**Background**

Garages take gearboxes out from under cars that stand on a vehicle lift. The gearbox is too heavy to hold by hand and has to meet the engine at the right slope. They need a tall transmission jack on wheels, raised by foot, with a tray that tilts. The maker welds and machines garage equipment and will build 3,000 a year.

**Goals**

- Carry 500 kg at any height, with the load's centre up to 60 mm off the column. 150% of that must leave no lasting bend.
- Tray no higher than 900 mm when lowered and at least 1,650 mm when raised; garage lifts fix both heights.
- Full lift in at most 140 strokes, with at most 450 N on the foot at rated load.
- The foot must not be able to raise more than 150% of the rated load.
- One hand controls lowering, and letting go stops it. Rated load never sinks faster than 0.4 m/s. The empty jack sinks by itself within 60 s.
- Tray of at least 300 x 200 mm that turns all the way round and tilts through at least 25 degrees lengthwise and 15 sideways. It keeps its setting under load.
- The gearbox stays on the tray at any tilt.

**Constraints**

- Floor space at most 1,000 x 850 mm, with the wheels turned any way.
- It must not tip on a 2 degree slope at full height, with the load's centre 200 mm above the tray and 60 mm off the column.
- It rolls on level concrete, can be pushed from any side with up to 200 N, and can be locked in place.
- At most 45 kg without oil, so that two people can lift it.
- Heated workshop, with oil and brake cleaner about.
- The maker has no foundry or forge. One fitter assembles each jack by hand.

---

## What the loads ask

500 kg is 4,900 N, and the proof load 7,350 N. At 60 mm off the column the rated load bends it with 294 Nm. On a 2 degree slope, a centre of gravity at 1.9 m moves another 66 mm, so the wheels must hold a load 126 mm off centre.

## Getting 850 mm of lift under a 900 mm tray

| Choice | Option | Result |
|---|---|---|
| Lift | Screw, 6 mm pitch | 750 mm takes 125 turns, also going down; it will not sink by itself |
| | **Hydraulic rams** | Sink under their own weight, metered by a valve |
| Stages | One ram | Floor, guide, gland and saddle take 360 mm. Reaching 1,650 needs 645 of stroke, so the tray starts at 1,005: too high |
| | **Two nested rams** | 2 x 425 mm, tray from 852 to 1,702 |
| Plunger | 16 mm | About 180 strokes |
| | 25 mm | 433 N on the foot before spring and friction |
| | **20 mm** | 116 strokes, 277 N before spring and friction |
| Side tilt | Second upright screw | Hangs 168 mm below its trunnion, beside the column |
| | **Level screw with wedge slots** | Fits in guides 40 mm deep |

The rams are 40 and 30 mm. Rated pressure is 4,900/1,257 = 3.9 MPa on the first and 4,900/707 = 6.9 MPa on the second. The larger rises first and carries the smaller.

The 30 mm ram's plain length sees 294 Nm/2,630 mm³ = 112 MPa before the column's lean adds to it. Its keeper groove, 23 mm across inside the saddle's socket, would see 294 Nm/1,194 mm³ = 246 MPa if it took the whole moment. At 150% load and full height I estimate that a C45 ram would yield beyond about 55 mm off the column, so this one is turned from quenched and tempered 42CrMo4, which yields at 650 MPa or more. If the whole free length of 1,043 mm were 30 mm bar, it would buckle at about 19 kN.

At full height each ram must still be held at two places. The first ram's foot stops under the top nut, which leaves about 115 mm from end to end of the bearing. A wire ring stops the second ram with about 160 mm.

## One block for pump, valves and legs

A steel block, 195 x 114 x 55 mm, holds the drilled passages, carries the column and takes the legs on its sides. The reservoir and pump boss are welded into recesses 2 mm deep. The cylinder screws in, so it can come out for service. Its thinnest wall that holds pressure is 4.4 mm, in the O-ring groove at its foot, which sees 8.5 x 24/4.4 = 46 MPa at relief pressure.

Between cylinder and reservoir there is room for 2.3 litres. The rams sweep 0.83, so 2 litres is a comfortable fill.

The plunger's 23 mm stroke delivers 7.2 cm³, which lifts the first ram 5.8 mm or the second 10.2. The pedal swings 40 degrees, with a mean ratio of about 8.5, which falls to 7.85 at the end of the stroke.

The overload valve opens at 85 bar. It sits between the pump and the outlet ball, so its opening cannot drop the load.

For lowering, a lever backs a spindle off a ball, and a torsion spring turns it shut again. A 1.8 mm jet in the return port caps the flow. At 6.9 MPa and a flow coefficient of 0.6 it passes about 0.19 l/s, or 0.27 m/s on the second ram.

## Standing and rolling

Two welded legs splay to castor centres of 690 x 542 mm. With the wheels trailing inward, the nearest tipping line is 271 - 32 = 239 mm from the column, against the 126 needed.

The arms are 40 x 50 x 2.5 mm tube, thin to save mass. An even share of load and jack, 1,344 N at 370 mm, gives about 90 MPa. Only the short middles, where the screws clamp, have 5 mm walls and sleeves.

A 380 mm ring round the column can be pushed from any side. Its collar is an open U, which goes on sideways and is closed by a clamp strap, so no hydraulic part has to come off. The ring sits 586 mm up, where the upright screw's knob, lowered and tilted down, clears its spokes by about 28 mm. With the ring 25 mm higher, a sinking load could crush a finger there. The release lever's grip lies 72 mm below the ring, which leaves room for the hand.

## Tilting without losing the setting

The cradle hinges on an 18 mm pin, and an M14 x 2 screw lifts its other side, 149 mm away. The thread's lead angle is about 3 degrees, so it locks itself. The cradle meets the base arms at 4.6 degrees down, and the knob meets the nut at about 26.5 up.

The tray rolls on the cradle at right angles to this. The level screw moves a nut along level slots, and it wedges the tray's 45 degree slots 7 degrees one way and 14 the other. Thrust bearings carry both screws' loads.

## Pieces, materials and how they are made

| Pieces | Material | Process | What it asks of the shape |
|---|---|---|---|
| Block | S235 | Milled, drilled, port threaded on the lathe | Straight passages with plugged mouths |
| Reservoir; cylinder | S355 tube | Turned at the ends | Thread reliefs, lead-ins for seals |
| Rams, plunger | C45; second ram 42CrMo4, quenched and tempered | Turned, ground, hard-chromed | Chamfers, run-outs |
| Top nut, ram nut | Ductile iron | Turned from hollow bar | Bore and grooves in one chucking; the rams bear on the iron |
| Ram foot, ram guide | Cast iron bar | Turned, drilled | Oil holes |
| Barrel, spindle, pins, trunnion, screws | C45 | Turned; some milled or cross-drilled | Play for zinc in welded lugs |
| Legs, arms | S355 tube | Sawn, welded in a jig | Mitres, room for the torch |
| Saddle plates, tray | S355 | Laser-cut, welded | Ledges for fillets; the tray's hinge holes drilled after welding |
| Castor brackets, rails, straps | S355, cold-forming grade | Laser-cut, bent | Inside radius of a thickness or more |
| Pedal, tread, ring | S235 | Cut and bent, punched, rolled | Holes clear of bends |
| Grip | TPE | Moulded | Core draws from its mouth |

Bought: castors of 250 kg (two with brakes), seals, balls, thrust bearings 51100, knobs, chains, eye bolts and fasteners.

## Order of assembly

1. Weld and coat the legs, ring, pedal, saddle parts, and reservoir with block.
2. Coin the ball seats and wash the block. Fit plugs, strainer, jet, balls, overload valve, release spring, spindle and lever.
3. Fit barrel, pump spring and plunger. Screw in the cylinder and set the cap. Nest the rams with their nuts and screw the set in.
4. Fill with oil, fit the pedal, bleed, and set the overload valve.
5. Bolt on the legs with their castors; slide on the ring and clamp it.
6. Build the saddle, set it on the ram, and add rails, fingers and chains.

## Check against the brief

| Target | Verdict |
|---|---|
| 500 kg, 60 mm off | To be load-tested at full height; the ram's keeper groove sees at most about 246 MPa from the offset |
| 150% without lasting bend | **Missed** in the castor brackets, as shown below. The 30 mm ram holds by calculation: its groove sees at most 441 Nm/1,194 mm³ = 369 MPa. In its plain length the column's lean raises the moment about 1.8 times, at 7.35 of the 19 kN that buckle it, which gives 1.8 x 441 Nm/2,630 mm³, or about 300 MPa. The steel yields at 650 or more |
| Tray heights | Met: 852 and 1,702 mm |
| Strokes | Met: 116, without leakage |
| Foot force | To be tested; estimated at up to 390 N with spring and friction |
| Overload limit | Met on the second ram, 123%. **Missed** on the first, 218%: one valve serves both, so the jack must not be pumped against the vehicle. A second valve, opening by 7,350/1,257 = 5.8 MPa, must guard the first ram and cut out at its stop; how is to be worked out |
| Lowering | 0.27 m/s by calculation, and 0.36 if the jet's short bore has a coefficient of 0.8, where a 2 mm jet would let it reach 0.44; empty, an estimated 43 to 56 s. Both are to be tested, and so is the spring's shutting of the valve |
| Tray and tilt | Size and angles met: 350 x 250 mm, 31 and 21 degrees, full turn. Keeping the setting is to be tested: the screws lock themselves, but the side tilt has an estimated 0.7 degrees of rock, and only friction holds the turn. If the tray shifts, closer slots must cut the rock, and a brake for the turn, which must hold the rams too, has to be worked out |
| Gearbox held at any tilt | **Missed** at 500 kg: at 26.5 degrees it pulls 2.2 kN downhill, or 2.4 with the 14 degrees of side tilt added, and two 80 kg chains hold 1.6. Stronger chains are needed; they, their hooks, posts and fingers and the rails have to be sized for the chains' real angle |
| Floor space | Met: about 872 x 767 mm, brake pedals outward |
| Tipping | Met: 126 of 239 mm |
| Pushing and locking | The ring can be reached from any side and two castors have brakes; the force to roll 500 kg on iron wheels is to be tested |
| 45 kg | **Missed**: specified at 43.5 kg, but the pieces add up to about 48.5. May the saddle, held by one screw, come off before lifting? The buyer must say; if not, at least 3.5 kg has to go, besides what the stronger chains, castors and brackets add |
| Oil and brake cleaner | Not shown: paint and TPE grades that resist both have to be chosen |
| Making | No foundry or forge needed: the iron parts are turned from bar and the forged eye bolts bought. Whether one fitter can build each jack, and in what time for 3,000 a year, a trial build must show |

Other weak spots:

- The upright screw needs an estimated 4 to 5 Nm with the full load off centre, a hard turn for one hand on a 56 mm knob. It needs a larger knob that still clears the ring, or a hexagon for a spanner.
- The castor brackets reach an estimated 305 MPa at 150% load shared evenly, but about 380 with the load 60 mm off toward a corner, against 355.
- If an uneven floor puts everything on two diagonal wheels, each takes 274 kg, above its rating, and one takes about 310 with the load 60 mm off toward it. Stronger castors and castor brackets must replace them, sized with the load 60 mm off; which castor, and how thick a bracket its stem can clamp, has to be worked out.

The second overload valve, the stronger chains, the lower mass, the easier drive for the upright screw and the stronger castors with their brackets are not yet in the model that follows, and all of them hold up its release.

design.py (build123d, millimetres) builds the pieces and their assembly, and ends with product, the parts list, where each made piece names the folder of its shop programs. Its other words: bodies: what moves as one, the first standing still; joins: how the copies of a body hold; joints: a tree, each at 0 in the pose drawn; stops: copies that meet at the end of a range; loops: pins that close a linkage; couples: gears, screws, belts and cables; followers: pushed along until they touch; springs: their two ends; order: each copy with the way it comes from, and how far; show: about six seconds of the product at work; along: threaded on before the wire is fixed; carries: the load of its use; yearly: how many are made in a year; spec: the ratings, loads, sizes and flows of such a product. Part 1 of 3:

FILE: design.py
"""Two-stage telescopic transmission jack: 500 kg, foot pump, hand release, tilting saddle, four castors."""
from math import acos, asin, atan2, cos, degrees, hypot, radians, sin, sqrt, tan

from build123d import *


RATED_N, OVERLOAD_BAR = 4900, 85
CUT = Mode.SUBTRACT
POINT = tan(radians(31))  # length of a 118 degree drill point for each mm of radius
PLAY = 0.3  # of a pin in a welded lug
END_PLAY = 0.5  # between lugs that turn on each other
LEAD_IN = 4  # length of a 20 degree cone that a seal climbs

# ---- base
BLOCK_TOP, BLOCK_W, BLOCK_LEFT, BLOCK_RIGHT = 132, 114, -62, 133
BLOCK_H, REGISTER, REGISTER_FIT = 55, 2, 0.2  # reservoir and pump boss stand in shallow recesses
LEG_W, LEG_H, LEG_R, LEG_HALF = 40, 50, 6, 68
LEG_WALL, ARM_WALL = 5, 2.5
LEG_Y, LEG_Z = (BLOCK_W + LEG_W) / 2, BLOCK_TOP - LEG_H / 2
SPLAY, RISE, ARM_L, SLOPE = 35, 2.5, 268, 60
LEG_SCREW_X, LEG_SCREW_HOLE = 40, 17
SLEEVE_D, SLEEVE_HOLE, WELD_CHAMFER = 22, 22.25, 2
FOOT_W, FOOT_R, FOOT_TIP, FOOT_RISE, STEM_HOLE = 56, 10, 19, 52, 13
FOOT_T = 8
CASTOR_REACH, CASTOR_H, WHEEL_D, WHEEL_W, TRAIL = 338, 95, 75, 28, 32
FORK_W, FORK_T, FORK_TOP, RACE_D = 38, 2.5, -12.5, 58
AXLE = Vector(TRAIL, 0, WHEEL_D / 2 - CASTOR_H)
BRAKE_PIVOT, BRAKE_SWING = Vector(55, 0, -19.5), 20

# ---- column
TANK_D, TANK_TOP = 105, 623
TANK_WALL, TANK_SEAT = 3, 100
CAP_D, CAP_T = 112, 7
CAP_SPIGOT, FILLER_Y, CAP_FLOAT = 10, 39.5, 1.2  # the cap floats on the top nut to follow the welded reservoir
BOSS_D, BOSS_H, BOSS_R, NECK_W, HEX_AF, HEX_H = 60, 18, 3.5, 2, 50, 11
CYL_D, CYL_BORE, CYL_THREAD, CYL_SUNK, CYL_SEAL_L, CYL_L = 60, 48, 58, 24, 8, 510
CYL_MOUTH, KEY_W, KEY_DEPTH = 8, 8, 6  # a flat key in the slots of its mouth screws the cylinder home
GLAND_THREAD, GLAND_THREAD_L, GLAND_PILOT, GLAND_L, CUP_Z = 52, 16, 20, 55, 4
FINE, RELIEF = 1.5, 3  # pitch and relief width of the column's threads
STAGE = 425  # stroke of each ram
RAM1_D, RAM1_BORE, RAM_THREAD, RAM_THREAD_L = 40, 33, 38, 13  # the thread passes inside the U-cup's lip
RAM2_D, RAM2_SHOULDER = 30, 727
RAM_FIT, GUIDE_FIT, SEAL_FIT = 0.08, 0.3, 0.1  # clearances
RAM_FOOT_FLOOR, RAM_FOOT_HOLE_R, OIL_HOLE, BYPASS_D, BYPASS_Z = 12, 13, 6, 4, 35
GUIDE_BORE, GUIDE_L, GUIDE_HUB, GUIDE_HOLE, GUIDE_HOLE_R, STUB_L = 20, 26, 3, 3, 13.25, 30
SPIGOT_D, SPIGOT_L, SPIGOT_FIT = 27, 42, 0.2  # the saddle's plate rests on its end
RAM_NUT_D, RAM_NUT_H = 48, 58
RAM_NUT_SEAT, BLEED_Z, BLEED_DEPTH, BLEED_BALL, BLEED_POCKET, BLEED_SEAT = 29, 35, 7, 3, 3.3, 2
FLOOR_Z, CAP_TOP = BLOCK_TOP - CYL_SUNK, TANK_TOP + CAP_T
RAM_Z, RAM_NUT_Z = FLOOR_Z + RAM_FOOT_FLOOR, CAP_TOP + BOSS_H + HEX_H + 1
RAM_FOOT_H = CAP_TOP - GLAND_L - STAGE - FLOOR_Z
RAM1_L, RAM2_L = RAM_NUT_Z + RAM_NUT_SEAT - RAM_Z, RAM2_SHOULDER - RAM_Z
STOP_WIRE, STOP_RING_Z = 2, RAM1_L - STAGE + 1 - sqrt(2)  # the wire meets the 1 mm chamfer of the ram nut
RING_R, RING_D, RING_WALL = 180, 19, 1.5
RING_Z = 586
STRAP_H, STRAP_T, STRAP_BEND, STRAP_GAP, RING_TURN = 18, 3, 4.5, 3, -100
CLAMP_HUG = 95  # leaves a short flat between the rolled collar and each knee
STRAP_HUG = 178  # behind the reservoir the ring's strap is an open U, which goes on from the side
CLAMP_WRAP, EAR_R, EAR_BOLT_R, EAR_SLOT, EAR_HOLE, RING_IN = 120, 93, 74, 11, 6.6, RING_R - RING_D / 2

# ---- pump and pedal
PUMP_X, PUMP_BOSS_D, PUMP_BOSS_H, BARREL_D, PLUNGER_D = 105, 44, 20, 32, 20
BARREL_THREAD, BARREL_THREAD_L, BARREL_AF, BARREL_FLAT_L, PUMP_STROKE = 27, 21, 27, 8, 23
PLUNGER_HEAD_D, PLUNGER_HEAD_H, PLUNGER_L, CUP_SEAT_D, CUP_SEAT_L = 26, 19, 100, 12, 6
SPRING_CAP_D, SPRING_CAP_T, SPRING_CAP_SPIGOT = 44, 7, 2
PUMP_SPRING_D, PUMP_SPRING_WIRE, PUMP_SPRING_COILS, PUMP_SPRING_FREE = 43, 4, 6, 112
PIVOT = Vector(78, 0, 252)
BRACKET_T, BRACKET_W, BRACKET_UP, BRACKET_DOWN, BRACKET_NOSE = 5, 52, 22, 19, 20
PEDAL_T, PEDAL_W, PEDAL_TOP, PEDAL_DEPTH, PEDAL_L, PEDAL_FLARE, PEDAL_REST = 4, 36, 52, 30, 297, 4, 4
KINK_X, WEB_X, HEEL_X, HEEL_R, HEEL_CAP_L = 43, 49, -5, 13, 62
PUSH = Vector(29, 0, 21)
PIN_D, PIN_HEAD_D, PIN_HEAD_H = 12, 17, 3
ROLLER_D = 20
TREAD_L, TREAD_W, TREAD_T, TREAD_X = 85, 105, 3, 281
LOZENGE_L, LOZENGE_W, LOZENGE_H, LOZENGE_PITCH, LOZENGES = 20, 4, 1, 25, (3, 4)
PEDAL_AT = Location(PIVOT, (0, -PEDAL_REST, 0))
PUSH_AT = (PEDAL_AT * Pos(PUSH)).position
PLUNGER_TOP = PUSH_AT.Z - ROLLER_D / 2
SPRING_SEAT, SPRING_TOP = BLOCK_TOP + PUMP_BOSS_H, PLUNGER_TOP - PLUNGER_HEAD_H - SPRING_CAP_T
BARREL_Z = SPRING_SEAT + 2  # on its copper ring
BARREL_H = SPRING_TOP - SPRING_CAP_SPIGOT - PUMP_STROKE - BARREL_Z
PEDAL_SWING = degrees(asin((PUSH_AT.Z - PIVOT.Z) / PUSH.length) - asin((PUSH_AT.Z - PIVOT.Z - PUMP_STROKE) / PUSH.length))

# ---- valves; depths are from the block's top
RELEASE, OVERLOAD = Vector(62, 36), Vector(68, -6)
INLET, OUTLET, SUCTION, RETURN = Vector(PUMP_X, 9.5, -REGISTER), Vector(22.5, OVERLOAD.Y), Vector(39, 9.5, -REGISTER), Vector(19, 11)
JET_D, JET_L, JET_SUNK = 1.8, 6, 1
GALLERY_D, UPPER, LOWER, SPILL_X, PLUG_SUNK = 9, 28, 46, 65, 1.5
# The four ball seats are reamed, then coined with a spare ball at 5 kN, and the block is flushed
CHECK_BALL, CHECK_SEAT, CHECK_POCKET, CHECK_DEPTH, CHECK_LIFT = 6, 4, 8.5, 5.5, 1.5
VALVE_BALL, VALVE_SEAT, VALVE_POCKET, VALVE_DEPTH, VALVE_THREAD = 5, 3.5, 7, 36, 12
SPINDLE_D, SPINDLE_H, CROSS_Z, CROSS_SCREW, CROSS_HOLE = 20, 44, 33, 5, 5.1
SPINDLE_SEAL_D, SPINDLE_SEAL_L, SPINDLE_LEAD_IN, SPINDLE_PITCH, SPINDLE_THREAD_END, SOCKET_DEPTH = 14, 9, 0.8, 1.75, 26.2, 20
COIL_R, COIL_WIRE, COIL_TURNS, COIL_PITCH, COIL_BEND, COIL_LEG, COIL_LIFT, COIL_PRELOAD = 13.5, 2, 11, 2.1, 3.5, 7, 0.5, 180
RELIEF_SPRING_D, RELIEF_WIRE, RELIEF_COILS, RELIEF_FITTED, RELIEF_FREE, RELIEF_LIFT = 9, 1.4, 5, 14, 18.6, 1.2
BALL_GUIDE_T, TIP_D, TIP_L = 2, 5, 16
ROD_D, ROD_R, LEVER_Z, LEVER_L, ROD_EYE_Z, ROD_EYE_T = 10, 15, 497, 75, 430, 3
GRIP_D, GRIP_L, GRIP_HOLE, GRIP_END, GRIP_RIBS, GRIP_PITCH = 15, 42, ROD_D - 0.5, 3, 10, 3.5
BARB_D, BARB_L = 11, 2  # the rod's upset end keeps the grip on
ROD_Z = BLOCK_TOP + SPINDLE_H - SOCKET_DEPTH
RELEASE_ANGLE = degrees(atan2(RELEASE.Y, RELEASE.X))
RELEASE_SWING = RELEASE_ANGLE + 180 - degrees(asin((TANK_D + GRIP_D) / 2 / RELEASE.length))  # the grip meets the reservoir
RELEASE_LIFT = RELEASE_SWING / 360 * SPINDLE_PITCH
COIL_AT = Pos(RELEASE) * Rot(0, 0, degrees(asin(5.25 / hypot(COIL_R, COIL_BEND)) - atan2(COIL_BEND, COIL_R)) - 90)  # upper leg on the screw's head
COIL_HOLE = (COIL_AT * Pos(COIL_R, -COIL_BEND)).position


def ball_depth(ball, seat, pocket, depth):
    """Depth of a ball's centre on the edge of its seat, under a drilled pocket."""
    return depth + (pocket - seat) / 2 * POINT - sqrt(ball**2 - seat**2) / 2


CHECK_Z = ball_depth(CHECK_BALL, CHECK_SEAT, CHECK_POCKET, CHECK_DEPTH)
VALVE_Z = ball_depth(VALVE_BALL, VALVE_SEAT, VALVE_POCKET, VALVE_DEPTH)
SPINDLE_TIP = VALVE_BALL / 2 - VALVE_Z
RELIEF_SPRING_Z = BLOCK_TOP + SPINDLE_TIP + BALL_GUIDE_T

# Drillings of the block: mouth, way, [(diameter, depth)], (thread, pitch
DOWN, PLUG_TAP, VALVE_STEPS = (0, 0, -1), (10, 1, 13), [(10.2, 33.5), (VALVE_POCKET, VALVE_DEPTH), (VALVE_SEAT, LOWER - 3.5)]
TOP_HOLES = {
    "inlet valve": (INLET, DOWN, [(CHECK_POCKET, CHECK_DEPTH), (CHECK_SEAT, UPPER - REGISTER)], None),
    "pump delivery": ((PUMP_X, OUTLET.Y, -REGISTER), DOWN, [(5, LOWER - REGISTER)], None),
    "suction port": (SUCTION, DOWN, [(7, UPPER - REGISTER)], (8, 1, 10)),
    "release valve": (RELEASE, DOWN, VALVE_STEPS, (VALVE_THREAD, SPINDLE_PITCH, 29)),
    "overload valve": (OVERLOAD, DOWN, VALVE_STEPS, (VALVE_THREAD, SPINDLE_PITCH, 21)),
    "spring anchor": (COIL_HOLE, DOWN, [(2.5, 8)], None),
    "outlet valve": (OUTLET - (0, 0, CYL_SUNK), DOWN, [(CHECK_POCKET, CHECK_DEPTH), (CHECK_SEAT, LOWER - CYL_SUNK)], None),
    "return port": (RETURN - (0, 0, CYL_SUNK), DOWN, [(5, LOWER - CYL_SUNK)], (6, 1, 9)),
}
GALLERIES = {
    "suction gallery": ((BLOCK_RIGHT, SUCTION.Y, -UPPER), (-1, 0, 0), [(GALLERY_D, BLOCK_RIGHT - SUCTION.X)], PLUG_TAP),
    "delivery gallery": ((BLOCK_RIGHT, OUTLET.Y, -LOWER), (-1, 0, 0), [(GALLERY_D, BLOCK_RIGHT - OUTLET.X - 1.5)], PLUG_TAP),
    "release gallery": ((BLOCK_RIGHT, RELEASE.Y, -LOWER), (-1, 0, 0), [(GALLERY_D, BLOCK_RIGHT - RETURN.X - 4)], PLUG_TAP),
    "return gallery": ((RETURN.X, BLOCK_W / 2, -LOWER), (0, -1, 0), [(GALLERY_D, BLOCK_W / 2 - RETURN.Y)], PLUG_TAP),
    "spill gallery": ((SPILL_X, BLOCK_W / 2, -UPPER), (0, -1, 0), [(GALLERY_D, BLOCK_W / 2 - OVERLOAD.Y - 2)], PLUG_TAP),
}
LEG_HOLES = [((i * LEG_SCREW_X, j * BLOCK_W / 2, -LEG_H / 2), (0, -j, 0), [(14, 26)], (16, 2, 22)) for j in (-1, 1) for i in (-1, 1)]
BLOCK_HOLES = [*TOP_HOLES.values(), *GALLERIES.values(), *LEG_HOLES]
REGISTERS = {"reservoir": (0, TANK_D + REGISTER_FIT), "pump boss": (PUMP_X, PUMP_BOSS_D + REGISTER_FIT)}  # x, diameter

# ---- saddle; u runs along the tray, v across it
SWIVEL = -37
SOCKET_D, KEEPER_Z, PLATE_Z, PLATE_T, PLATE_LEFT, PLATE_RIGHT, PLATE_W = 40, 747, 769, 6, -74, 45, 90
PAD_LEFT, PAD_RIGHT, PAD_W = -68, 28, 60  # doubler under the base plate
LUG_T, LUG_W, UPRIGHT_V, CHEEK_V = 6, 30, 34, 13
HEAVY_T = 8
HEAD_T, WELD_LAND, HINGE_PLAY = 10, 5, 0.1  # the cradle's two ends, drilled in line after welding
TILT_U, TILT_Z, TILT_PIN_D, TILT_PIN_L = -58, 805, 18, 120
TRUNNION_U, TRUNNION_D, TRUNNION_EYE, TRUNNION_L, TRUNNION_AF, TRUNNION_SEAT = 91, 20, 18, 66, 16, 25
NUT_U, NUT_Z, NUT_D, NUT_EYE = 96, 747, 25, 20
ARM_RIB, ARM_STOP_U = 7, (70, 93)
ARM_KNEE_U, ARM_JAW = 46, 17
SCREW_D, SCREW_PITCH, JOURNAL_D, JOURNAL_FIT, JOURNAL_HOLE = 14, 2, 10, 0.04, 10.2
TILT_THREAD_L = 120
KNOB_D, KNOB_H, HUB_D, HUB_H = 56, 29, 22, 16
KNOB_BORE, KNOB_BORE_L, KNOB_PIN_Z, COLLAR_T, SPRING_PIN_D, SPLIT_PIN_D = 8, 22, 8, 2, 3, 4
BEARING_D, BEARING_H, BEARING_BALL, THRUST_NUT_L = 24, 9, 4.762, 14  # thrust ball bearings 51100 and the level screw's lock nut
CRADLE_LOW, CRADLE_TOP, CRADLE_CROWN, CRADLE_END_U, LUG_TOP = 818, 841, 843, 104, 833
ROLL_Z, ROLL_BACK, ROLL_FRONT, TRAY_LUG_W, TRAY_LUG_R = 830, 7, 14, 72, 13
SIDE_U, SIDE_TIP_V = -3, -60
BAR_Z, BAR_T, BAR_W, BAR_END_V = 819, 12, 25, 45
SIDE_NUT_V, SIDE_NUT_D, SLANT, SLOT_PLAY, SLOT_RIM = 64, 22, 45, 0.2, 20
TRAY_U, TRAY_TOP, TRAY_L, TRAY_W, TRAY_T, TRAY_SLOT = 30, 852, 350, 250, 5, (100, 158)
RAIL_U, RAIL_L, RAIL_H, RAIL_FOOT, RAIL_T, RAIL_X, RAIL_SLOT, RAIL_SLOT_Z = (176, -128), 336, 36, 38, 3, 20, (36, 149), 22
FINGER_W, FINGER_H, FINGER_T, FINGER_Z, FINGER_V, FINGER_HOLE, FINGER_TIP = 48, 78, 3, 6.5, 132, 16, (22, 18)
POST_D, POST_L, POST_STUD, POST_Z, HOOK_X = 14, 30, 17, 63, 22
POST_NECK_D, POST_NECK_L = 10, FINGER_T + PLAY  # the post swivels on this shoulder toward the chain's pull
HOOK_D, HOOK_HOLE, HOOK_R, HOOK_BEND, HOOK_TOP, HOOK_LOW, HOOK_TIP, HOOK_THREAD_L = 6, 6.5, 9, 165, 114, 19, 32, 70
LINK_D, LINK_P, LINK_W, LINKS = 3.5, 27, 16, 23
PLATE_TOP, TRAY_Z, LUG_V = PLATE_Z + PLATE_T, TRAY_TOP - TRAY_T, UPRIGHT_V + LUG_T + END_PLAY
HEAD_U, CHEEK_OUT, ROLL_ARM = TILT_U + LUG_W / 2, CHEEK_V + HEAVY_T, ROLL_Z - TILT_Z
FINGER_X, POST_V = RAIL_X - RAIL_T - FINGER_T, FINGER_V + FINGER_W - FINGER_HOLE
CLIP_V, CHAIN_X = CHEEK_OUT + 0.3, RAIL_X - RAIL_T + 10 + LINK_D / 2

# The upright screw is one side of a triangle with the tilt pin. Down, the cradle meets the arms; up, the knob meets the nut.
TILT_ARM, NUT_ARM = TRUNNION_U - TILT_U, hypot(NUT_U - TILT_U, NUT_Z - TILT_Z)
NUT_ANGLE, SCREW_LEAN = atan2(TILT_Z - NUT_Z, NUT_U - TILT_U), degrees(atan2(NUT_U - TRUNNION_U, TILT_Z - NUT_Z))
SHOULDER = TRUNNION_AF / 2 + BEARING_H + COLLAR_T
TOP_PIN_Z, TILT_HUB = TRUNNION_AF / 2 + COLLAR_T + END_PLAY + SPRING_PIN_D / 2, -SHOULDER - TILT_THREAD_L
TILT_DOWN = asin((TILT_Z - TRUNNION_EYE - PLATE_TOP) / TILT_ARM)
SPAN_MIN, SPAN = (sqrt(TILT_ARM**2 + NUT_ARM**2 - 2 * TILT_ARM * NUT_ARM * cos(NUT_ANGLE - a)) for a in (TILT_DOWN, 0))
SPAN_MAX = SHOULDER + TILT_THREAD_L - NUT_D / 2

# The level screw's nut runs from end to end of the guides' level slots, and wedges the tray's forks up or down by their slanting slots.
# It moves 89 mm for a radian of roll at level, 68 fully back and 183 fully forward.
SLOT_OFFSET = SIDE_NUT_V * cos(radians(SLANT)) - ROLL_ARM * sin(radians(SLANT))  # of a fork's slot from the hinge
SIDE_MIN, SIDE_MAX = ((SLOT_OFFSET + ROLL_ARM * sin(radians(SLANT + a))) / cos(radians(SLANT + a)) for a in (-ROLL_BACK, ROLL_FRONT))
FORK_U = BAR_W / 2 + HEAVY_T + END_PLAY
REAR_LUG_V = round(SIDE_MAX + SLOT_RIM + WELD_LAND + 2)  # fully forward, the forks stay clear of the rear lug's fillets
SIDE_SHOULDER = REAR_LUG_V - BEARING_H - COLLAR_T
THRUST_V = REAR_LUG_V + HEAVY_T + BEARING_H
SIDE_KNOB_V = THRUST_V + THRUST_NUT_L
SPLIT_PIN_V, SPLIT_PIN_GRIP, SIDE_THREAD_V = -LUG_V - LUG_T - 5, SCREW_D - 2.2, -LUG_V + 4

CIRCLIPS = {12: (11.5, 1, 3.3, 1.8), 18: (17, 1.2, 3.9, 2.4), 20: (19, 1.2, 4, 2.6), 25: (23.9, 1.2, 4.4, 3)}  # DIN 471: groove, thickness, lug, back
PIN_GRIPS = {"pivot": BRACKET_W + 0.5, "push": PEDAL_W + 0.5, "hinge": LUG_T + END_PLAY + HEAD_T + 2 * PLAY}


# ---- features, used inside a BuildPart or BuildSketch
def rod(d, z0, z1, mode=Mode.ADD):
    with Locations((0, 0, (z0 + z1) / 2)):
        Cylinder(d / 2, z1 - z0, mode=mode)


def bore(d, z0, z1):
    rod(d, z0, z1, CUT)


def taper(d0, d1, z0, z1, mode=Mode.ADD):
    with Locations((0, 0, (z0 + z1) / 2)):
        Cone(d0 / 2, d1 / 2, z1 - z0, mode=mode)


def groove(root, z0, z1):
    revolve(Plane.XZ * Face(Wire.make_polygon([(root / 2, z0), (root, z0), (root, z1), (root / 2, z1)])), Axis.Z, mode=CUT)


def bevel(size, *corners):
    """Chamfers the circular edges at each (diameter, z)."""
    circles = edges().filter_by(GeomType.CIRCLE)
    chamfer([e for e in circles for d, z in corners if abs(2 * e.radius - d) < 0.01 and (e.arc_center - (0, 0, z)).length < 0.01], size)


def drill(at, way, steps, tap=None):
    """A blind hole in steps of (diameter, depth), each ending in the drill's point, and its thread."""
    for d, depth in steps:
        outline = Wire.make_polygon([(0, 0), (d / 2, 0), (d / 2, depth), (0, depth + d / 2 * POINT)])
        revolve(Plane(at, z_dir=way).location * (Plane.XZ * Face(outline)), Axis(at, way), mode=CUT)
    if tap:
        add(Solid.make_cylinder(tap[0] / 2, tap[2], Plane(at, z_dir=way)), mode=CUT)

def cross_hole(d, z, turn=0):
    """Right through, along y unless turned."""
    with Locations(Location((0, 0, z), (90, turn, 0))):
        Cylinder(d / 2, 200, mode=CUT)


def clip_groove(d, z, way=1):
    """Seat of a DIN 471 circlip, from z up or down."""
    groove(CIRCLIPS[d][0], *sorted((z, z + way * (CIRCLIPS[d][1] + 0.1))))


def o_ring_groove(bore_d, z, cord=2):
    """Squeezes the cord by a fifth."""
    groove(bore_d - 1.6 * cord, z - 0.7 * cord, z + 0.7 * cord)


def holes(d, *places):
    with Locations(*places):
        Circle(d / 2, mode=CUT)


def outline(*points):
    Polygon(*points, align=None)


def tangent(point, centre, r, side):
    """Where a line from a point touches a circle; side is 1 or -1."""
    way = Vector(point) - Vector(centre)
    return tuple(Vector(centre) + way.normalized().rotate(Axis.Z, side * degrees(acos(r / way.length))) * r)[:2]


def polar(r, angle):
    return r * cos(radians(angle)), r * sin(radians(angle))


# ---- base
def leg_section(wall):
    RectangleRounded(LEG_W, LEG_H, LEG_R)
    RectangleRounded(LEG_W - 2 * wall, LEG_H - 2 * wall, LEG_R - wall, mode=CUT)

def make_leg_middle():
    """Its +y face lies on the block."""
    with BuildPart() as leg:
        with BuildSketch(Plane.YZ):
            leg_section(LEG_WALL)
        extrude(amount=LEG_HALF + LEG_W, both=True)
        for side in (-1, 1):
            split(bisect_by=Plane((side * LEG_HALF, 0, 0), z_dir=polar(1, 90 + side * (90 - SPLAY / 2))))
        with BuildSketch(Plane.XZ):
            with GridLocations(2 * LEG_SCREW_X, 0, 2, 1):
                Circle(LEG_SCREW_HOLE / 2)
        extrude(amount=LEG_W, mode=CUT)
        with BuildSketch(Plane.XZ):
            with GridLocations(2 * LEG_SCREW_X, 0, 2, 1):
                Circle(SLEEVE_HOLE / 2)
        extrude(amount=-LEG_W, mode=CUT)
        chamfer(leg.faces().sort_by(Axis.Y)[-1].edges().filter_by(GeomType.CIRCLE), WELD_CHAMFER)  # the weld is dressed flush
    return leg.part


def arm_cuts(side):
    """The mitre and the sloping end of an arm, which runs along x and rises by RISE when welded."""
    level = Rot(0, RISE, 0)
    mitre = Plane((0, 0, 0), z_dir=polar(1, side * SPLAY / 2))
    end = Plane((ARM_L, 0, ARM_L * tan(radians(RISE))), z_dir=(-sin(radians(SLOPE)), 0, -cos(radians(SLOPE))))
    return Plane(level * mitre.location), Plane(level * end.location)


def make_right_arm(side=1):
    with BuildPart() as arm:
        with BuildSketch(Plane.YZ.offset(-LEG_W)):
            leg_section(ARM_WALL)
        extrude(amount=ARM_L + 2 * LEG_W)
        for cut in arm_cuts(side):
            split(bisect_by=cut)
    return arm.part


def make_left_arm():
    return make_right_arm(-1)


def make_leg_sleeve():  # keeps the screw from crushing the tube
    with BuildPart() as sleeve:
        rod(SLEEVE_D, 0, LEG_W - LEG_WALL)
        bore(LEG_SCREW_HOLE, 0, LEG_W)
    return sleeve.part


def make_castor_bracket():
    """The castor's stem is at the origin; the slope lies on the arm's end."""
    heel = ARM_L - CASTOR_REACH + (LEG_Z + ARM_L * tan(radians(RISE)) - CASTOR_H) / tan(radians(SLOPE))
    knee = heel + FOOT_T / 2 * tan(radians(SLOPE / 2))
    with BuildPart() as bracket:
        with BuildSketch(Plane.XZ):
            with BuildLine():
                FilletPolyline((FOOT_TIP, FOOT_T / 2), (knee, FOOT_T / 2), (knee - FOOT_RISE / tan(radians(SLOPE)), FOOT_T / 2 + FOOT_RISE), radius=FOOT_R + FOOT_T / 2)
            trace(line_width=FOOT_T)
        extrude(amount=FOOT_W / 2, both=True)
        fillet(bracket.edges().filter_by(Axis.Z).group_by(Axis.X)[-1], FOOT_TIP)
        bore(STEM_HOLE, 0, FOOT_T)
    return bracket.part


def make_castor_head():
    with BuildPart() as head:
        rod(RACE_D, -9, -3)
        fillet(head.edges().sort_by(Axis.Z)[-1], 5)
        rod(42, -3, 0)
        rod(12, -18, 25)
        rod(22, -18, FORK_TOP - FORK_T - 0.2)
        rod(RACE_D - 12, FORK_TOP + 0.1, -9)
        bevel(1, (12, 25))
    return head.part


def make_castor_fork(nose=0):
    back = TRAIL + 11
    with BuildPart() as fork:
        with BuildSketch(Plane.XY.offset(FORK_TOP)) as plan:
            Circle(RACE_D / 2 - 1)
            Rectangle(2 * back, FORK_W, align=(Align.MIN, Align.CENTER))
            fillet(plan.vertices().filter_by(lambda v: 0 < v.X < back), 20)
        extrude(amount=-CASTOR_H)
        with BuildSketch(Plane.XY.offset(FORK_TOP - FORK_T)):
            add(plan.sketch_local)
            offset(amount=-FORK_T)
        extrude(amount=-CASTOR_H, mode=CUT)
        with BuildSketch(Plane.XZ):
            front = (-RACE_D / 2, FORK_TOP - 7)
            outline(front, tangent(front, (TRAIL, AXLE.Z), 11, 1), (back, AXLE.Z), (back, FORK_TOP - 15), (back + nose, FORK_TOP - 13), (back + nose, 0), (front[0], 0))
            with Locations((TRAIL, AXLE.Z)):
                Circle(11)
        extrude(amount=RACE_D, both=True, mode=Mode.INTERSECT)
        bore(12.2, -30, 0)
        with Locations(Location(AXLE, (90, 0, 0))):
            rod(8, -FORK_W / 2, FORK_W / 2)
        for side in (-1, 1):  # head and nut of the axle bolt
            with BuildSketch(Plane(AXLE + (0, side * FORK_W / 2, 0), z_dir=(0, side, 0))):
                RegularPolygon(6.5, 6, major_radius=False)
            extrude(amount=5)
        if nose:
            with Locations(Location(BRAKE_PIVOT, (90, 0, 0))):
                rod(4, -FORK_W / 2 - 1, FORK_W / 2 + 1)
            with Locations((back + nose, 0, FORK_TOP)):
                Box(2 * nose - 4, FORK_W - 2 * FORK_T, 2 * FORK_T, mode=CUT)
    return fork.part


def make_brake_fork():
    return make_castor_fork(nose=18)


def make_castor_wheel():
    with BuildPart() as wheel:
        rod(WHEEL_D, -WHEEL_W / 2, WHEEL_W / 2)
        fillet(wheel.edges().filter_by(GeomType.CIRCLE), 2)
        bore(WHEEL_D - 10, -WHEEL_W, WHEEL_W)
        rod(WHEEL_D - 10, -2.5, 2.5)
        rod(20, FORK_T + 0.2 - FORK_W / 2, FORK_W / 2 - FORK_T - 0.2)
        Hole(4.1)
        with PolarLocations(21, 6):
            Hole(5.5)
    return wheel.part


def make_brake_pedal():
    """About its pivot. The shoe meets the wheel after BRAKE_SWING."""
    shoe = (AXLE - BRAKE_PIVOT).rotate(Axis.Y, -BRAKE_SWING)
    with BuildPart() as pedal:
        with BuildSketch(Plane.XZ):
            with BuildLine():
                FilletPolyline((0, 3.5), (14, 8), (26, 8), (32, 4), (40, 4), (46, 9), (56, 12), radius=5)
            trace(line_width=2)
            Circle(4.5)
            with BuildLine():
                Line((7, 5.5), (14, -8))
            trace(line_width=2.5)
            with Locations((shoe.X, shoe.Z)):
                Circle(WHEEL_D / 2, mode=CUT)
            Circle(2.05, mode=CUT)
        extrude(amount=FORK_W / 2 - FORK_T - 0.2, both=True)
    return pedal.part


# ---- column
def make_block():
    """The column's axis meets its top at the origin."""
    with BuildPart() as block:
        with Locations((BLOCK_LEFT, 0, 0)):
            Box(BLOCK_RIGHT - BLOCK_LEFT, BLOCK_W, BLOCK_H, align=(Align.MIN, Align.CENTER, Align.MAX))
        for x, d in REGISTERS.values():
            with Locations((x, 0, 0)):
                bore(d, -REGISTER, 0)
        bore(CYL_D, -REGISTER - CYL_SEAL_L, 0)  # cylinder port: seal seat, thread and relief
        bore(CYL_THREAD, -CYL_SUNK, 0)
        bore(CYL_THREAD + 0.5, -CYL_SUNK, RELIEF - CYL_SUNK)
        bevel(1, (CYL_D, -REGISTER))
        with Locations(RELEASE):
            bore(SPINDLE_SEAL_D, -SPINDLE_SEAL_L, 0)
        for hole in BLOCK_HOLES:
            drill(*hole)
        chamfer(block.edges().filter_by(GeomType.CIRCLE).filter_by(lambda e: (e.arc_center - RELEASE).length < 0.01), SPINDLE_LEAD_IN)
    return block.part


def make_reservoir():
    top = TANK_TOP - BLOCK_TOP
    with BuildPart() as tank:
        rod(TANK_D, -REGISTER, top)
        bore(TANK_D - 2 * TANK_WALL, -REGISTER, top)
        bore(TANK_SEAT, top - CAP_SPIGOT - 2, top)
        bevel(1, (TANK_SEAT, top))
    return tank.part


def make_reservoir_cap():
    with BuildPart() as cap:
        rod(CAP_D, 0, CAP_T)
        rod(TANK_SEAT - SEAL_FIT, -CAP_SPIGOT, 0)
        o_ring_groove(TANK_SEAT, -CAP_SPIGOT / 2, 3)
        bore(CYL_D + 3, -CAP_SPIGOT, 0)
        bore(GLAND_THREAD + CAP_FLOAT, 0, CAP_T)
        bore(GLAND_THREAD + 5.4, CAP_T - 1.5, CAP_T)  # the top nut's boss presses an O-ring into this recess
        bevel(1, (CAP_D, CAP_T))
        bevel(0.5, (CAP_D, 0), (TANK_SEAT - SEAL_FIT, -CAP_SPIGOT))
        with Locations((0, FILLER_Y, 0)):  # filler port
            bore(PLUG_TAP[0], -CAP_SPIGOT, CAP_T)
    return cap.part


def make_cylinder():
    land, relief = CYL_SUNK - REGISTER - CYL_SEAL_L, CYL_L - CYL_MOUTH - GLAND_THREAD_L - RELIEF
    with BuildPart() as tube:
        rod(CYL_THREAD, 0, land)
        rod(CYL_D - SEAL_FIT, land, CYL_SUNK + 1)
        rod(CYL_D, CYL_SUNK + 1, CYL_L)
        groove(CYL_THREAD - 2.4, land - RELIEF, land)
        o_ring_groove(CYL_D, land + CYL_SEAL_L / 2)
        bore(CYL_BORE, 0, CYL_L)
        taper(CYL_BORE, GLAND_THREAD - FINE, relief - LEAD_IN, relief, CUT)
        bore(GLAND_THREAD + 0.3, relief, relief + RELIEF)
        bore(GLAND_THREAD, relief, CYL_L)
        bore(GLAND_THREAD + 0.5, CYL_L - CYL_MOUTH, CYL_L)
        bevel(1.1, (CYL_THREAD, 0))
        with Locations((0, 0, CYL_L)):
            Box(2 * CYL_D, KEY_W, 2 * KEY_DEPTH, mode=CUT)
    return tube.part


def gland(d, cup_z, top):
    """Bore for a ram, with the grooves of a U-cup d x d+10 x 7 and of a wiper."""
    bore(d, -GLAND_L, top)
    bore(d + 10, cup_z, cup_z + 8)
    bore(d + 6, top - 5.5, top - 1.5)
    bore(d + 3, top - 1.5, top)


def make_top_nut():
    """Its boss bears on the cap at z = 0. Its O-ring passes clear through the cylinder's thread and seals in the honed bore."""
    top, pilot = BOSS_H + HEX_H, GLAND_PILOT - GLAND_L
    with BuildPart() as nut:
        with BuildSketch(Plane.XY.offset(BOSS_H)):
            RegularPolygon(HEX_AF / 2, 6, major_radius=False, rotation=30)
        extrude(amount=HEX_H)
        taper(HEX_AF - 1 + 2 * HEX_H / tan(radians(30)), HEX_AF - 1, BOSS_H, top, Mode.INTERSECT)
        with BuildSketch(Plane.XZ):
            with BuildLine():
                side = Polyline((0, 0), (BOSS_D / 2, 0), (BOSS_D / 2, BOSS_H - NECK_W - BOSS_R))
                shoulder = JernArc(side @ 1, (0, 1), BOSS_R, 90)
                cove = JernArc(shoulder @ 1, (-1, 0), NECK_W / 2, -180)
                Polyline(cove @ 1, (0, BOSS_H), (0, 0))
            make_face()
        revolve(axis=Axis.Z)
        rod(GLAND_THREAD, pilot, 0)  # shank
        rod(CYL_BORE - SEAL_FIT, -GLAND_L, pilot)
        groove(GLAND_THREAD - 2.4, pilot + GLAND_THREAD_L, pilot + GLAND_THREAD_L + RELIEF)
        o_ring_groove(CYL_BORE, 6 - GLAND_L)
        gland(RAM1_D, CUP_Z, top)
        bevel(1, (CYL_BORE - SEAL_FIT, -GLAND_L), (GLAND_THREAD, pilot))
        bevel(0.5, (RAM1_D, -GLAND_L))
    return nut.part


def make_first_ram():
    end = RAM_THREAD_L + RELIEF
    with BuildPart() as ram:
        rod(RAM_THREAD, 0, RAM1_L)
        rod(RAM1_D - RAM_FIT, end, RAM1_L - end - LEAD_IN)
        groove(RAM_THREAD - 2, RAM_THREAD_L, end)
        groove(RAM_THREAD - 2, RAM1_L - end - LEAD_IN, RAM1_L - RAM_THREAD_L)
        taper(RAM1_D - RAM_FIT, RAM1_D - 3, RAM1_L - end - LEAD_IN, RAM1_L - end)
        bore(RAM1_BORE, 0, RAM1_L)
        bevel(1, (RAM_THREAD, 0), (RAM_THREAD, RAM1_L))
        bevel(0.5, (RAM1_D - RAM_FIT, end))
        cross_hole(BYPASS_D, BYPASS_Z)  # lets oil round the foot, and takes a tommy bar that holds the ram
    return ram.part


def make_ram_foot():  # guide and stop of the first ram, floor of the second
    with BuildPart() as foot:
        rod(18, 0, 4)
        rod(CYL_BORE - GUIDE_FIT, 4, RAM_FOOT_H)
        bore(RAM_THREAD, RAM_FOOT_FLOOR, RAM_FOOT_H)
        bore(RAM_THREAD + 0.3, RAM_FOOT_FLOOR, RAM_FOOT_FLOOR + RELIEF)
        bore(RAM1_D, RAM_FOOT_FLOOR + RAM_THREAD_L + RELIEF, RAM_FOOT_H)
        bevel(0.5, (CYL_BORE - GUIDE_FIT, 4), (CYL_BORE - GUIDE_FIT, RAM_FOOT_H), (RAM1_D, RAM_FOOT_H))
        with PolarLocations(RAM_FOOT_HOLE_R, 2):  # for oil, and for a pin spanner
            bore(OIL_HOLE, 4, RAM_FOOT_FLOOR)
    return foot.part


BLEED_HOLE = ((0, RAM_NUT_D / 2, BLEED_Z), (0, -1, 0), [(BLEED_POCKET, BLEED_DEPTH), (BLEED_SEAT, 10)], (4, 0.7, 5.9))
SPANNER_HOLE = ((*polar(RAM_NUT_D / 2, 135), BLEED_Z), (*polar(-1, 135), 0), [(5, 4)])  # for a pin spanner DIN 1810 B 45-50


def make_ram_nut():
    thread_z = RAM_NUT_SEAT - RELIEF - RAM_THREAD_L
    with BuildPart() as nut:
        rod(RAM_NUT_D, 0, RAM_NUT_H)
        gland(RAM2_D, 41, RAM_NUT_H)
        bore(RAM1_D, 0, thread_z)
        bore(RAM1_D + 3.1, 3.6, 6.4)
        bore(RAM_THREAD, 0, RAM_NUT_SEAT)
        bore(RAM_THREAD + 0.3, RAM_NUT_SEAT - RELIEF, RAM_NUT_SEAT)
        bevel(1, (RAM_NUT_D, RAM_NUT_H), (RAM2_D, RAM_NUT_SEAT))
        bevel(0.5, (RAM_NUT_D, 0), (RAM1_D, 0))
        drill(*BLEED_HOLE)
        drill(*SPANNER_HOLE)
    return nut.part


def make_second_ram():
    neck = KEEPER_Z - RAM_Z
    with BuildPart() as ram:
        rod(GUIDE_BORE - 0.05, 0, STUB_L)
        rod(RAM2_D - RAM_FIT, STUB_L, RAM2_L)
        taper(RAM2_D - RAM_FIT, SPIGOT_D - SPIGOT_FIT, RAM2_L, RAM2_L + LEAD_IN)
        rod(SPIGOT_D - SPIGOT_FIT, RAM2_L + LEAD_IN, RAM2_L + SPIGOT_L)
        clip_groove(GUIDE_BORE, STUB_L - GUIDE_L - 0.1, -1)
        groove(SPIGOT_D - 4, neck - 4, neck + 4)
        with Locations((0, 0, STOP_RING_Z)):
            Torus(RAM2_D / 2, STOP_WIRE / 2, mode=CUT)
        bevel(1, (SPIGOT_D - SPIGOT_FIT, RAM2_L + SPIGOT_L))
        bevel(0.5, (GUIDE_BORE - 0.05, 0), (RAM2_D - RAM_FIT, STUB_L))
    return ram.part


def make_ram_guide():
    with BuildPart() as guide:
        rod(GUIDE_BORE + 3, 0, GUIDE_L)
        rod(RAM1_BORE - GUIDE_FIT, GUIDE_HUB, GUIDE_L - GUIDE_HUB)
        bore(GUIDE_BORE, 0, GUIDE_L)
        bevel(0.5, (GUIDE_BORE, 0), (GUIDE_BORE, GUIDE_L), (RAM1_BORE - GUIDE_FIT, GUIDE_HUB), (RAM1_BORE - GUIDE_FIT, GUIDE_L - GUIDE_HUB))
        with PolarLocations(GUIDE_HOLE_R, 2):
            bore(GUIDE_HOLE, 0, GUIDE_L)
    return guide.part


def make_ring():
    with BuildPart() as ring:
        Torus(RING_R, RING_D / 2)
        Torus(RING_R, RING_D / 2 - RING_WALL, mode=CUT)
    return ring.part


def strap_path(reach, gap, wrap, hug):
    """A strap's middle line, from the tip of one radial leg round the reservoir to the other: (straight, radius, angle) in turn."""
    collar, aside, lost = (TANK_D + STRAP_T) / 2, gap + STRAP_T / 2 + STRAP_BEND, radians(wrap - hug) / 2
    knee = (collar + STRAP_BEND - aside * sin(lost)) / cos(lost)
    flat, turn = knee * sin(lost) - aside * cos(lost), degrees(lost) - 90
    return [(reach - knee, STRAP_BEND, turn), (flat, collar, hug), (flat, STRAP_BEND, turn), (reach - knee, 0, 0)]


def make_ring_strap(reach=RING_IN, gap=0, wrap=360 - CLAMP_WRAP, hug=STRAP_HUG, slot=0):
    """Its legs are two spokes of the ring; the first lies along x."""
    with BuildPart() as strap:
        with BuildSketch():
            with BuildLine():
                at, way = Vector(reach, gap + STRAP_T / 2), Vector(-1, 0)
                for straight, radius, angle in strap_path(reach, gap, wrap, hug):
                    line = Line(at, at + way * straight)
                    if radius:
                        arc = JernArc(line @ 1, way, radius, angle)
                        at, way = arc @ 1, arc % 1
            trace(line_width=STRAP_T)
        extrude(amount=STRAP_H / 2, both=True)
        with BuildSketch(Plane.XZ, Plane.XZ.rotated((0, 0, wrap))):
            with Locations((EAR_BOLT_R + slot / 2, 0)):
                SlotCenterToCenter(slot, EAR_HOLE) if slot else Circle(EAR_HOLE / 2)
        extrude(amount=gap + STRAP_T + 1, both=True, mode=CUT)
    return strap.part


def make_clamp_strap():
    return make_ring_strap(EAR_R, STRAP_GAP, CLAMP_WRAP, CLAMP_HUG, EAR_SLOT)


def make_ring_stay():  # the third spoke
    with BuildPart() as stay:
        with BuildSketch():
            Rectangle(RING_IN - TANK_D / 2 - STRAP_T, STRAP_H, align=(Align.MAX, Align.CENTER))
        extrude(amount=STRAP_T / 2, both=True)
    return stay.part


# ---- pump and pedal
def make_pump_boss():
    with BuildPart() as boss:
        rod(PUMP_BOSS_D, -REGISTER, PUMP_BOSS_H)
        bore(BARREL_THREAD, -REGISTER, PUMP_BOSS_H)
        bevel(1, (PUMP_BOSS_D, PUMP_BOSS_H))
    return boss.part


def make_pump_barrel():
    """Its shoulder is at z = 0; its lower end keeps the inlet ball in."""
    low = -BARREL_THREAD_L - 2
    with BuildPart() as barrel:
        rod(BARREL_D, 0, BARREL_H)
        rod(BARREL_THREAD, low, 0)
        groove(BARREL_THREAD - 2.2, -RELIEF, 0)
        bore(PLUNGER_D, low, BARREL_H)
        bevel(1, (BARREL_THREAD, low), (PLUNGER_D, BARREL_H))
        for side in (-1, 1):  # spanner flats
            with Locations((0, side * (BARREL_AF / 2 + 5), BARREL_H)):
                Box(BARREL_D, 10, 2 * BARREL_FLAT_L, mode=CUT)
    return barrel.part


PLUNGER_HOLE = ((0, 0, -PLUNGER_L), (0, 0, 1), [(5, 17)], (6, 1, 13))


def make_plunger():
    with BuildPart() as plunger:
        rod(PLUNGER_HEAD_D, -PLUNGER_HEAD_H, 0)
        rod(PLUNGER_D - RAM_FIT, CUP_SEAT_L - PLUNGER_L, 0)
        rod(CUP_SEAT_D, -PLUNGER_L, 0)
        groove(PLUNGER_D - 1, -PLUNGER_HEAD_H - 2, -PLUNGER_HEAD_H)  # run-out of the grinding wheel
        bevel(1, (PLUNGER_HEAD_D, 0))
        bevel(0.4, (CUP_SEAT_D, -PLUNGER_L))
        drill(*PLUNGER_HOLE)
    return plunger.part


def make_spring_cap():
    with BuildPart() as cap:
        rod(PUMP_SPRING_D - 2 * PUMP_SPRING_WIRE - 1, -SPRING_CAP_SPIGOT, 0)
        rod(SPRING_CAP_D, 0, 3)
        with Locations((0, 0, 3)):
            Cone(SPRING_CAP_D / 2, PLUNGER_HEAD_D / 2, SPRING_CAP_T - 3, align=(Align.CENTER, Align.CENTER, Align.MIN))
        bore(PLUNGER_D + 0.2, -SPRING_CAP_SPIGOT, SPRING_CAP_T)
        bevel(0.5, (PLUNGER_D + 0.2, SPRING_CAP_T))
    return cap.part


def make_pump_spring(d=PUMP_SPRING_D, wire=PUMP_SPRING_WIRE, length=SPRING_TOP - SPRING_SEAT):
    with BuildPart() as spring:
        rod(d, 0, length)
        bore(d - 2 * wire, 0, length)
    return spring.part

def make_pedal_bracket():
    """About the pivot; its web is welded to the reservoir and stops the pedal's heel."""
    web, side = TANK_D / 2 - PIVOT.X + BRACKET_T / 2, (BRACKET_W - BRACKET_T) / 2
    with BuildPart() as bracket:
        with BuildSketch(Plane.XY.offset(-BRACKET_DOWN)):
            with BuildLine():
                FilletPolyline((BRACKET_NOSE, -side), (web, -side), (web, side), (BRACKET_NOSE, side), radius=1.5 * BRACKET_T)
            trace(line_width=BRACKET_T)
        extrude(amount=BRACKET_UP + BRACKET_DOWN)
        fillet(bracket.edges().filter_by(Axis.Y).group_by(Axis.X)[-1], 16)
        cross_hole(PIN_D + PLAY, 0)
    return bracket.part

def make_pedal():
    """About its pivot: a channel that widens toward the tread, with parallel cheeks at the heel."""
    side, low, shoulder = PEDAL_W / 2, PEDAL_TOP - PEDAL_DEPTH, PEDAL_TOP - 2 * PEDAL_T
    inset = BRACKET_T - sqrt(BRACKET_T**2 - (side - BRACKET_W / 2 + 2 * BRACKET_T) ** 2)  # the heel meets the bracket's inside radius
    stop = [tuple(Vector(TANK_D / 2 + BRACKET_T + inset - PIVOT.X, z).rotate(Axis.Z, -PEDAL_REST))[:2] for z in (BRACKET_UP - 6, BRACKET_UP + 4)]
    kink = Axis((KINK_X, side + PEDAL_T, 0), (0, 0, 1))
    with BuildPart() as pedal:
        with BuildSketch(Plane.XZ.offset(-side)):
            outline(tangent((KINK_X, low), (0, 0), HEEL_R, -1), (KINK_X, low), (KINK_X, shoulder),
                    (KINK_X - PEDAL_T, shoulder), (KINK_X - PEDAL_T, PEDAL_TOP),  # bend relief
                    (HEEL_X, PEDAL_TOP), stop[1], stop[0], tangent(stop[0], (0, 0), HEEL_R, 1))
            with Locations((0, 0), (PUSH.X, PUSH.Z)):
                Circle(HEEL_R)
            holes(PIN_D + PLAY, (0, 0), (PUSH.X, PUSH.Z))
        extrude(amount=PEDAL_T)
        revolve(pedal.faces().sort_by(Axis.X)[-1], kink, PEDAL_FLARE)
        flare = Pos(kink.position) * Rot(0, 0, PEDAL_FLARE) * Pos(-kink.position)
        with BuildSketch(Plane(flare * Plane.XZ.offset(-side).location)):
            outline((KINK_X, low), (PEDAL_L, low), (PEDAL_L, shoulder), (KINK_X, shoulder))
            with Locations((PEDAL_L - 14, low + 7)):
                Circle(10)
        extrude(amount=PEDAL_T)
        with BuildSketch(Plane(flare * Plane.YZ.offset(WEB_X).location)):
            with BuildLine():
                FilletPolyline((side - PEDAL_T / 2, low), (side - PEDAL_T / 2, PEDAL_TOP - PEDAL_T / 2), (-side, PEDAL_TOP - PEDAL_T / 2), radius=1.5 * PEDAL_T)
            trace(line_width=PEDAL_T)
        extrude(amount=PEDAL_L - WEB_X)
        split(bisect_by=Plane.XZ, keep=Keep.BOTTOM)
        mirror(about=Plane.XZ)
    return pedal.part


def make_heel_cap():
    with BuildPart() as cap:
        with BuildSketch():
            RectangleRounded(HEEL_CAP_L, PEDAL_W, 2)
        extrude(amount=PEDAL_T)
    return cap.part


LOZENGE_AT = [((i - (LOZENGES[0] - 1) / 2) * LOZENGE_PITCH, (j - (LOZENGES[1] - 1) / 2) * LOZENGE_PITCH, 45 + 90 * ((i + j) % 2))
              for i in range(LOZENGES[0]) for j in range(LOZENGES[1])]


def make_tread():
    with BuildPart() as tread:
        with BuildSketch():
            Rectangle(TREAD_L, TREAD_W)
        extrude(amount=TREAD_T)
        for z, mode in ((TREAD_T, Mode.ADD), (0, CUT)):  # the chequer is embossed from below
            with BuildSketch(Plane.XY.offset(z)):
                with Locations(*[Location((x, y), angle) for x, y, angle in LOZENGE_AT]):
                    SlotOverall(LOZENGE_L + 2 * LOZENGE_H, LOZENGE_W + 2 * LOZENGE_H)
            extrude(amount=LOZENGE_H, taper=45, mode=mode)
    return tread.part


def make_roller():
    half = PEDAL_W / 2 - PEDAL_T - END_PLAY
    with BuildPart() as roller:
        rod(ROLLER_D, -half, half)
        bore(PIN_D + 0.2, -half, half)
        bevel(0.5, (ROLLER_D, -half), (ROLLER_D, half))
    return roller.part


def make_pivot_pin(grip=PIN_GRIPS["pivot"]):
    with BuildPart() as pin:
        rod(PIN_HEAD_D, 0, PIN_HEAD_H)
        rod(PIN_D, -grip - 3.5, 0)
        clip_groove(PIN_D, -grip, -1)
        bevel(0.5, (PIN_HEAD_D, PIN_HEAD_H), (PIN_D, -grip - 3.5))
    return pin.part


def make_push_pin():
    return make_pivot_pin(PIN_GRIPS["push"])


def make_hinge_pin():
    return make_pivot_pin(PIN_GRIPS["hinge"])


# ---- valves
SPINDLE_HOLE = ((0, 0, SPINDLE_H), DOWN, [(ROD_D + 0.2, SOCKET_DEPTH + 0.5)])
TIP_SEAT, TIP_DEPTH = TIP_D - 0.03, SPINDLE_TIP + TIP_L + SPINDLE_THREAD_END  # reamed for a press fit
TIP_HOLE = ((0, 0, -SPINDLE_THREAD_END), (0, 0, 1), [(TIP_D - 0.3, TIP_DEPTH + 1)])


def make_spindle():
    """The block's top is at z = 0; a hardened pin in its end holds the release ball down."""
    with BuildPart() as spindle:
        rod(SPINDLE_D, 1, SPINDLE_H)
        rod(SPINDLE_SEAL_D - SEAL_FIT, 1 - SPINDLE_SEAL_L, 1)
        rod(VALVE_THREAD, -SPINDLE_THREAD_END, 0)
        o_ring_groove(SPINDLE_SEAL_D, -4.5)
        groove(9.5, 1 - SPINDLE_SEAL_L - RELIEF, 1 - SPINDLE_SEAL_L)
        bevel(1, (SPINDLE_D, SPINDLE_H))
        bevel(1.2, (VALVE_THREAD, -SPINDLE_THREAD_END))
        drill(*SPINDLE_HOLE)
        drill(*TIP_HOLE)
        bore(TIP_SEAT, -SPINDLE_THREAD_END, SPINDLE_TIP + TIP_L)
        for turn in (0, 90):  # four ways to fit the lever: it shuts within 45 degrees, wherever the thread starts
            with Locations(Rot(0, 0, turn)):
                cross_hole(CROSS_SCREW, CROSS_Z)
    return spindle.part


def make_release_spring():  # winds tighter as the valve opens
    low, high = COIL_BEND + COIL_LIFT, COIL_BEND + COIL_LIFT + COIL_TURNS * COIL_PITCH
    with BuildPart() as spring:
        for z, side in ((low, -1), (high, 1)):
            with BuildLine() as leg:
                knee = TangentArc((COIL_R, 0, z), (COIL_R, side * COIL_BEND, z + side * COIL_BEND), tangent=(0, side, 0))
                Line(knee @ 1, knee @ 1 + (0, 0, side * COIL_LEG))
            with BuildSketch(Plane(knee @ 0, z_dir=knee % 0)):
                Circle(COIL_WIRE / 2)
            sweep(path=leg.line)
        with BuildSketch(Plane.XZ):
            with Locations((COIL_R, (low + high) / 2)):
                Rectangle(COIL_WIRE + 0.1, high - low + COIL_WIRE + 0.1)
        revolve(axis=Axis.Z)
    return spring.part


def make_release_rod():
    top = LEVER_Z - ROD_Z
    with BuildPart() as lever:
        with BuildLine(Plane.XZ):
            FilletPolyline((0, 0), (0, top), (LEVER_L, top), radius=ROD_R)
        with BuildSketch():
            Circle(ROD_D / 2)
        sweep()
        with Locations(Location((LEVER_L, 0, top), (0, 90, 0))):
            rod(BARB_D, -BARB_L, 0)
        cross_hole(CROSS_HOLE, BLOCK_TOP + CROSS_Z - ROD_Z)
    return lever.part


def make_grip():
    """Its mouth is at z = 0; it is pushed on the rod."""
    with BuildPart() as grip:
        rod(GRIP_D, 0, GRIP_L)
        fillet(grip.edges().filter_by(GeomType.CIRCLE), 1)
        with Locations(*[(0, 0, GRIP_L / 2 + (i - (GRIP_RIBS - 1) / 2) * GRIP_PITCH) for i in range(GRIP_RIBS)]):
            Torus(GRIP_D / 2 + 0.3, 0.9, mode=CUT)
        bore(GRIP_HOLE, 0, GRIP_L - GRIP_END)
    return grip.part


def make_rod_eye():
    """About the rod; its hollow end is welded to the reservoir."""
    with BuildPart() as eye:
        with BuildSketch():
            Circle(10)
            Rectangle(30, 20, align=(Align.MAX, Align.CENTER))
            holes(TANK_D, (-RELEASE.length, 0))
            holes(ROD_D + 1, (0, 0))
        extrude(amount=ROD_EYE_T)
    return eye.part


def make_ball_guide():  # carries the overload spring; its stem limits the lift
    with BuildPart() as guide:
        rod(RELIEF_SPRING_D + 0.6, -BALL_GUIDE_T, 0)
        rod(5.5, 0, RELIEF_FITTED - RELIEF_LIFT)
        bevel(0.5, (5.5, RELIEF_FITTED - RELIEF_LIFT))
    return guide.part


def make_overload_spring():  # its screw is set on test to open at OVERLOAD_BAR
    return make_pump_spring(RELIEF_SPRING_D, RELIEF_WIRE, RELIEF_FITTED)


# ---- saddle
SOCKET_HOLE = ((-SOCKET_D / 2, 0, KEEPER_Z - RAM2_SHOULDER), (1, 0, 0), [(5, SOCKET_D / 2)], (6, 1, SOCKET_D / 2))


def make_socket():
    top = PLATE_Z - RAM2_SHOULDER
    with BuildPart() as socket:
        rod(SOCKET_D, 0, top)
        bore(SPIGOT_D, 0, top)
        bore(RAM2_D + 1, 0, LEAD_IN + 1)  # clears the ram's lead-in
        bevel(1, (SOCKET_D, 0))
        bevel(0.5, (SPIGOT_D, LEAD_IN + 1))
        drill(*SOCKET_HOLE)
    return socket.part


def make_base_plate():
    with BuildPart() as plate:
        with BuildSketch():
            with Locations(((PLATE_LEFT + PLATE_RIGHT) / 2, 0)):
                RectangleRounded(PLATE_RIGHT - PLATE_LEFT, PLATE_W, 2)
        extrude(amount=PLATE_T)
    return plate.part


def make_base_pad():  # the socket passes through it
    with BuildPart() as pad:
        with BuildSketch():
            with Locations(((PAD_LEFT + PAD_RIGHT) / 2, 0)):
                RectangleRounded(PAD_RIGHT - PAD_LEFT, PAD_W, 5)
            holes(SOCKET_D + PLAY, (0, 0))
        extrude(amount=PLATE_T)
    return pad.part
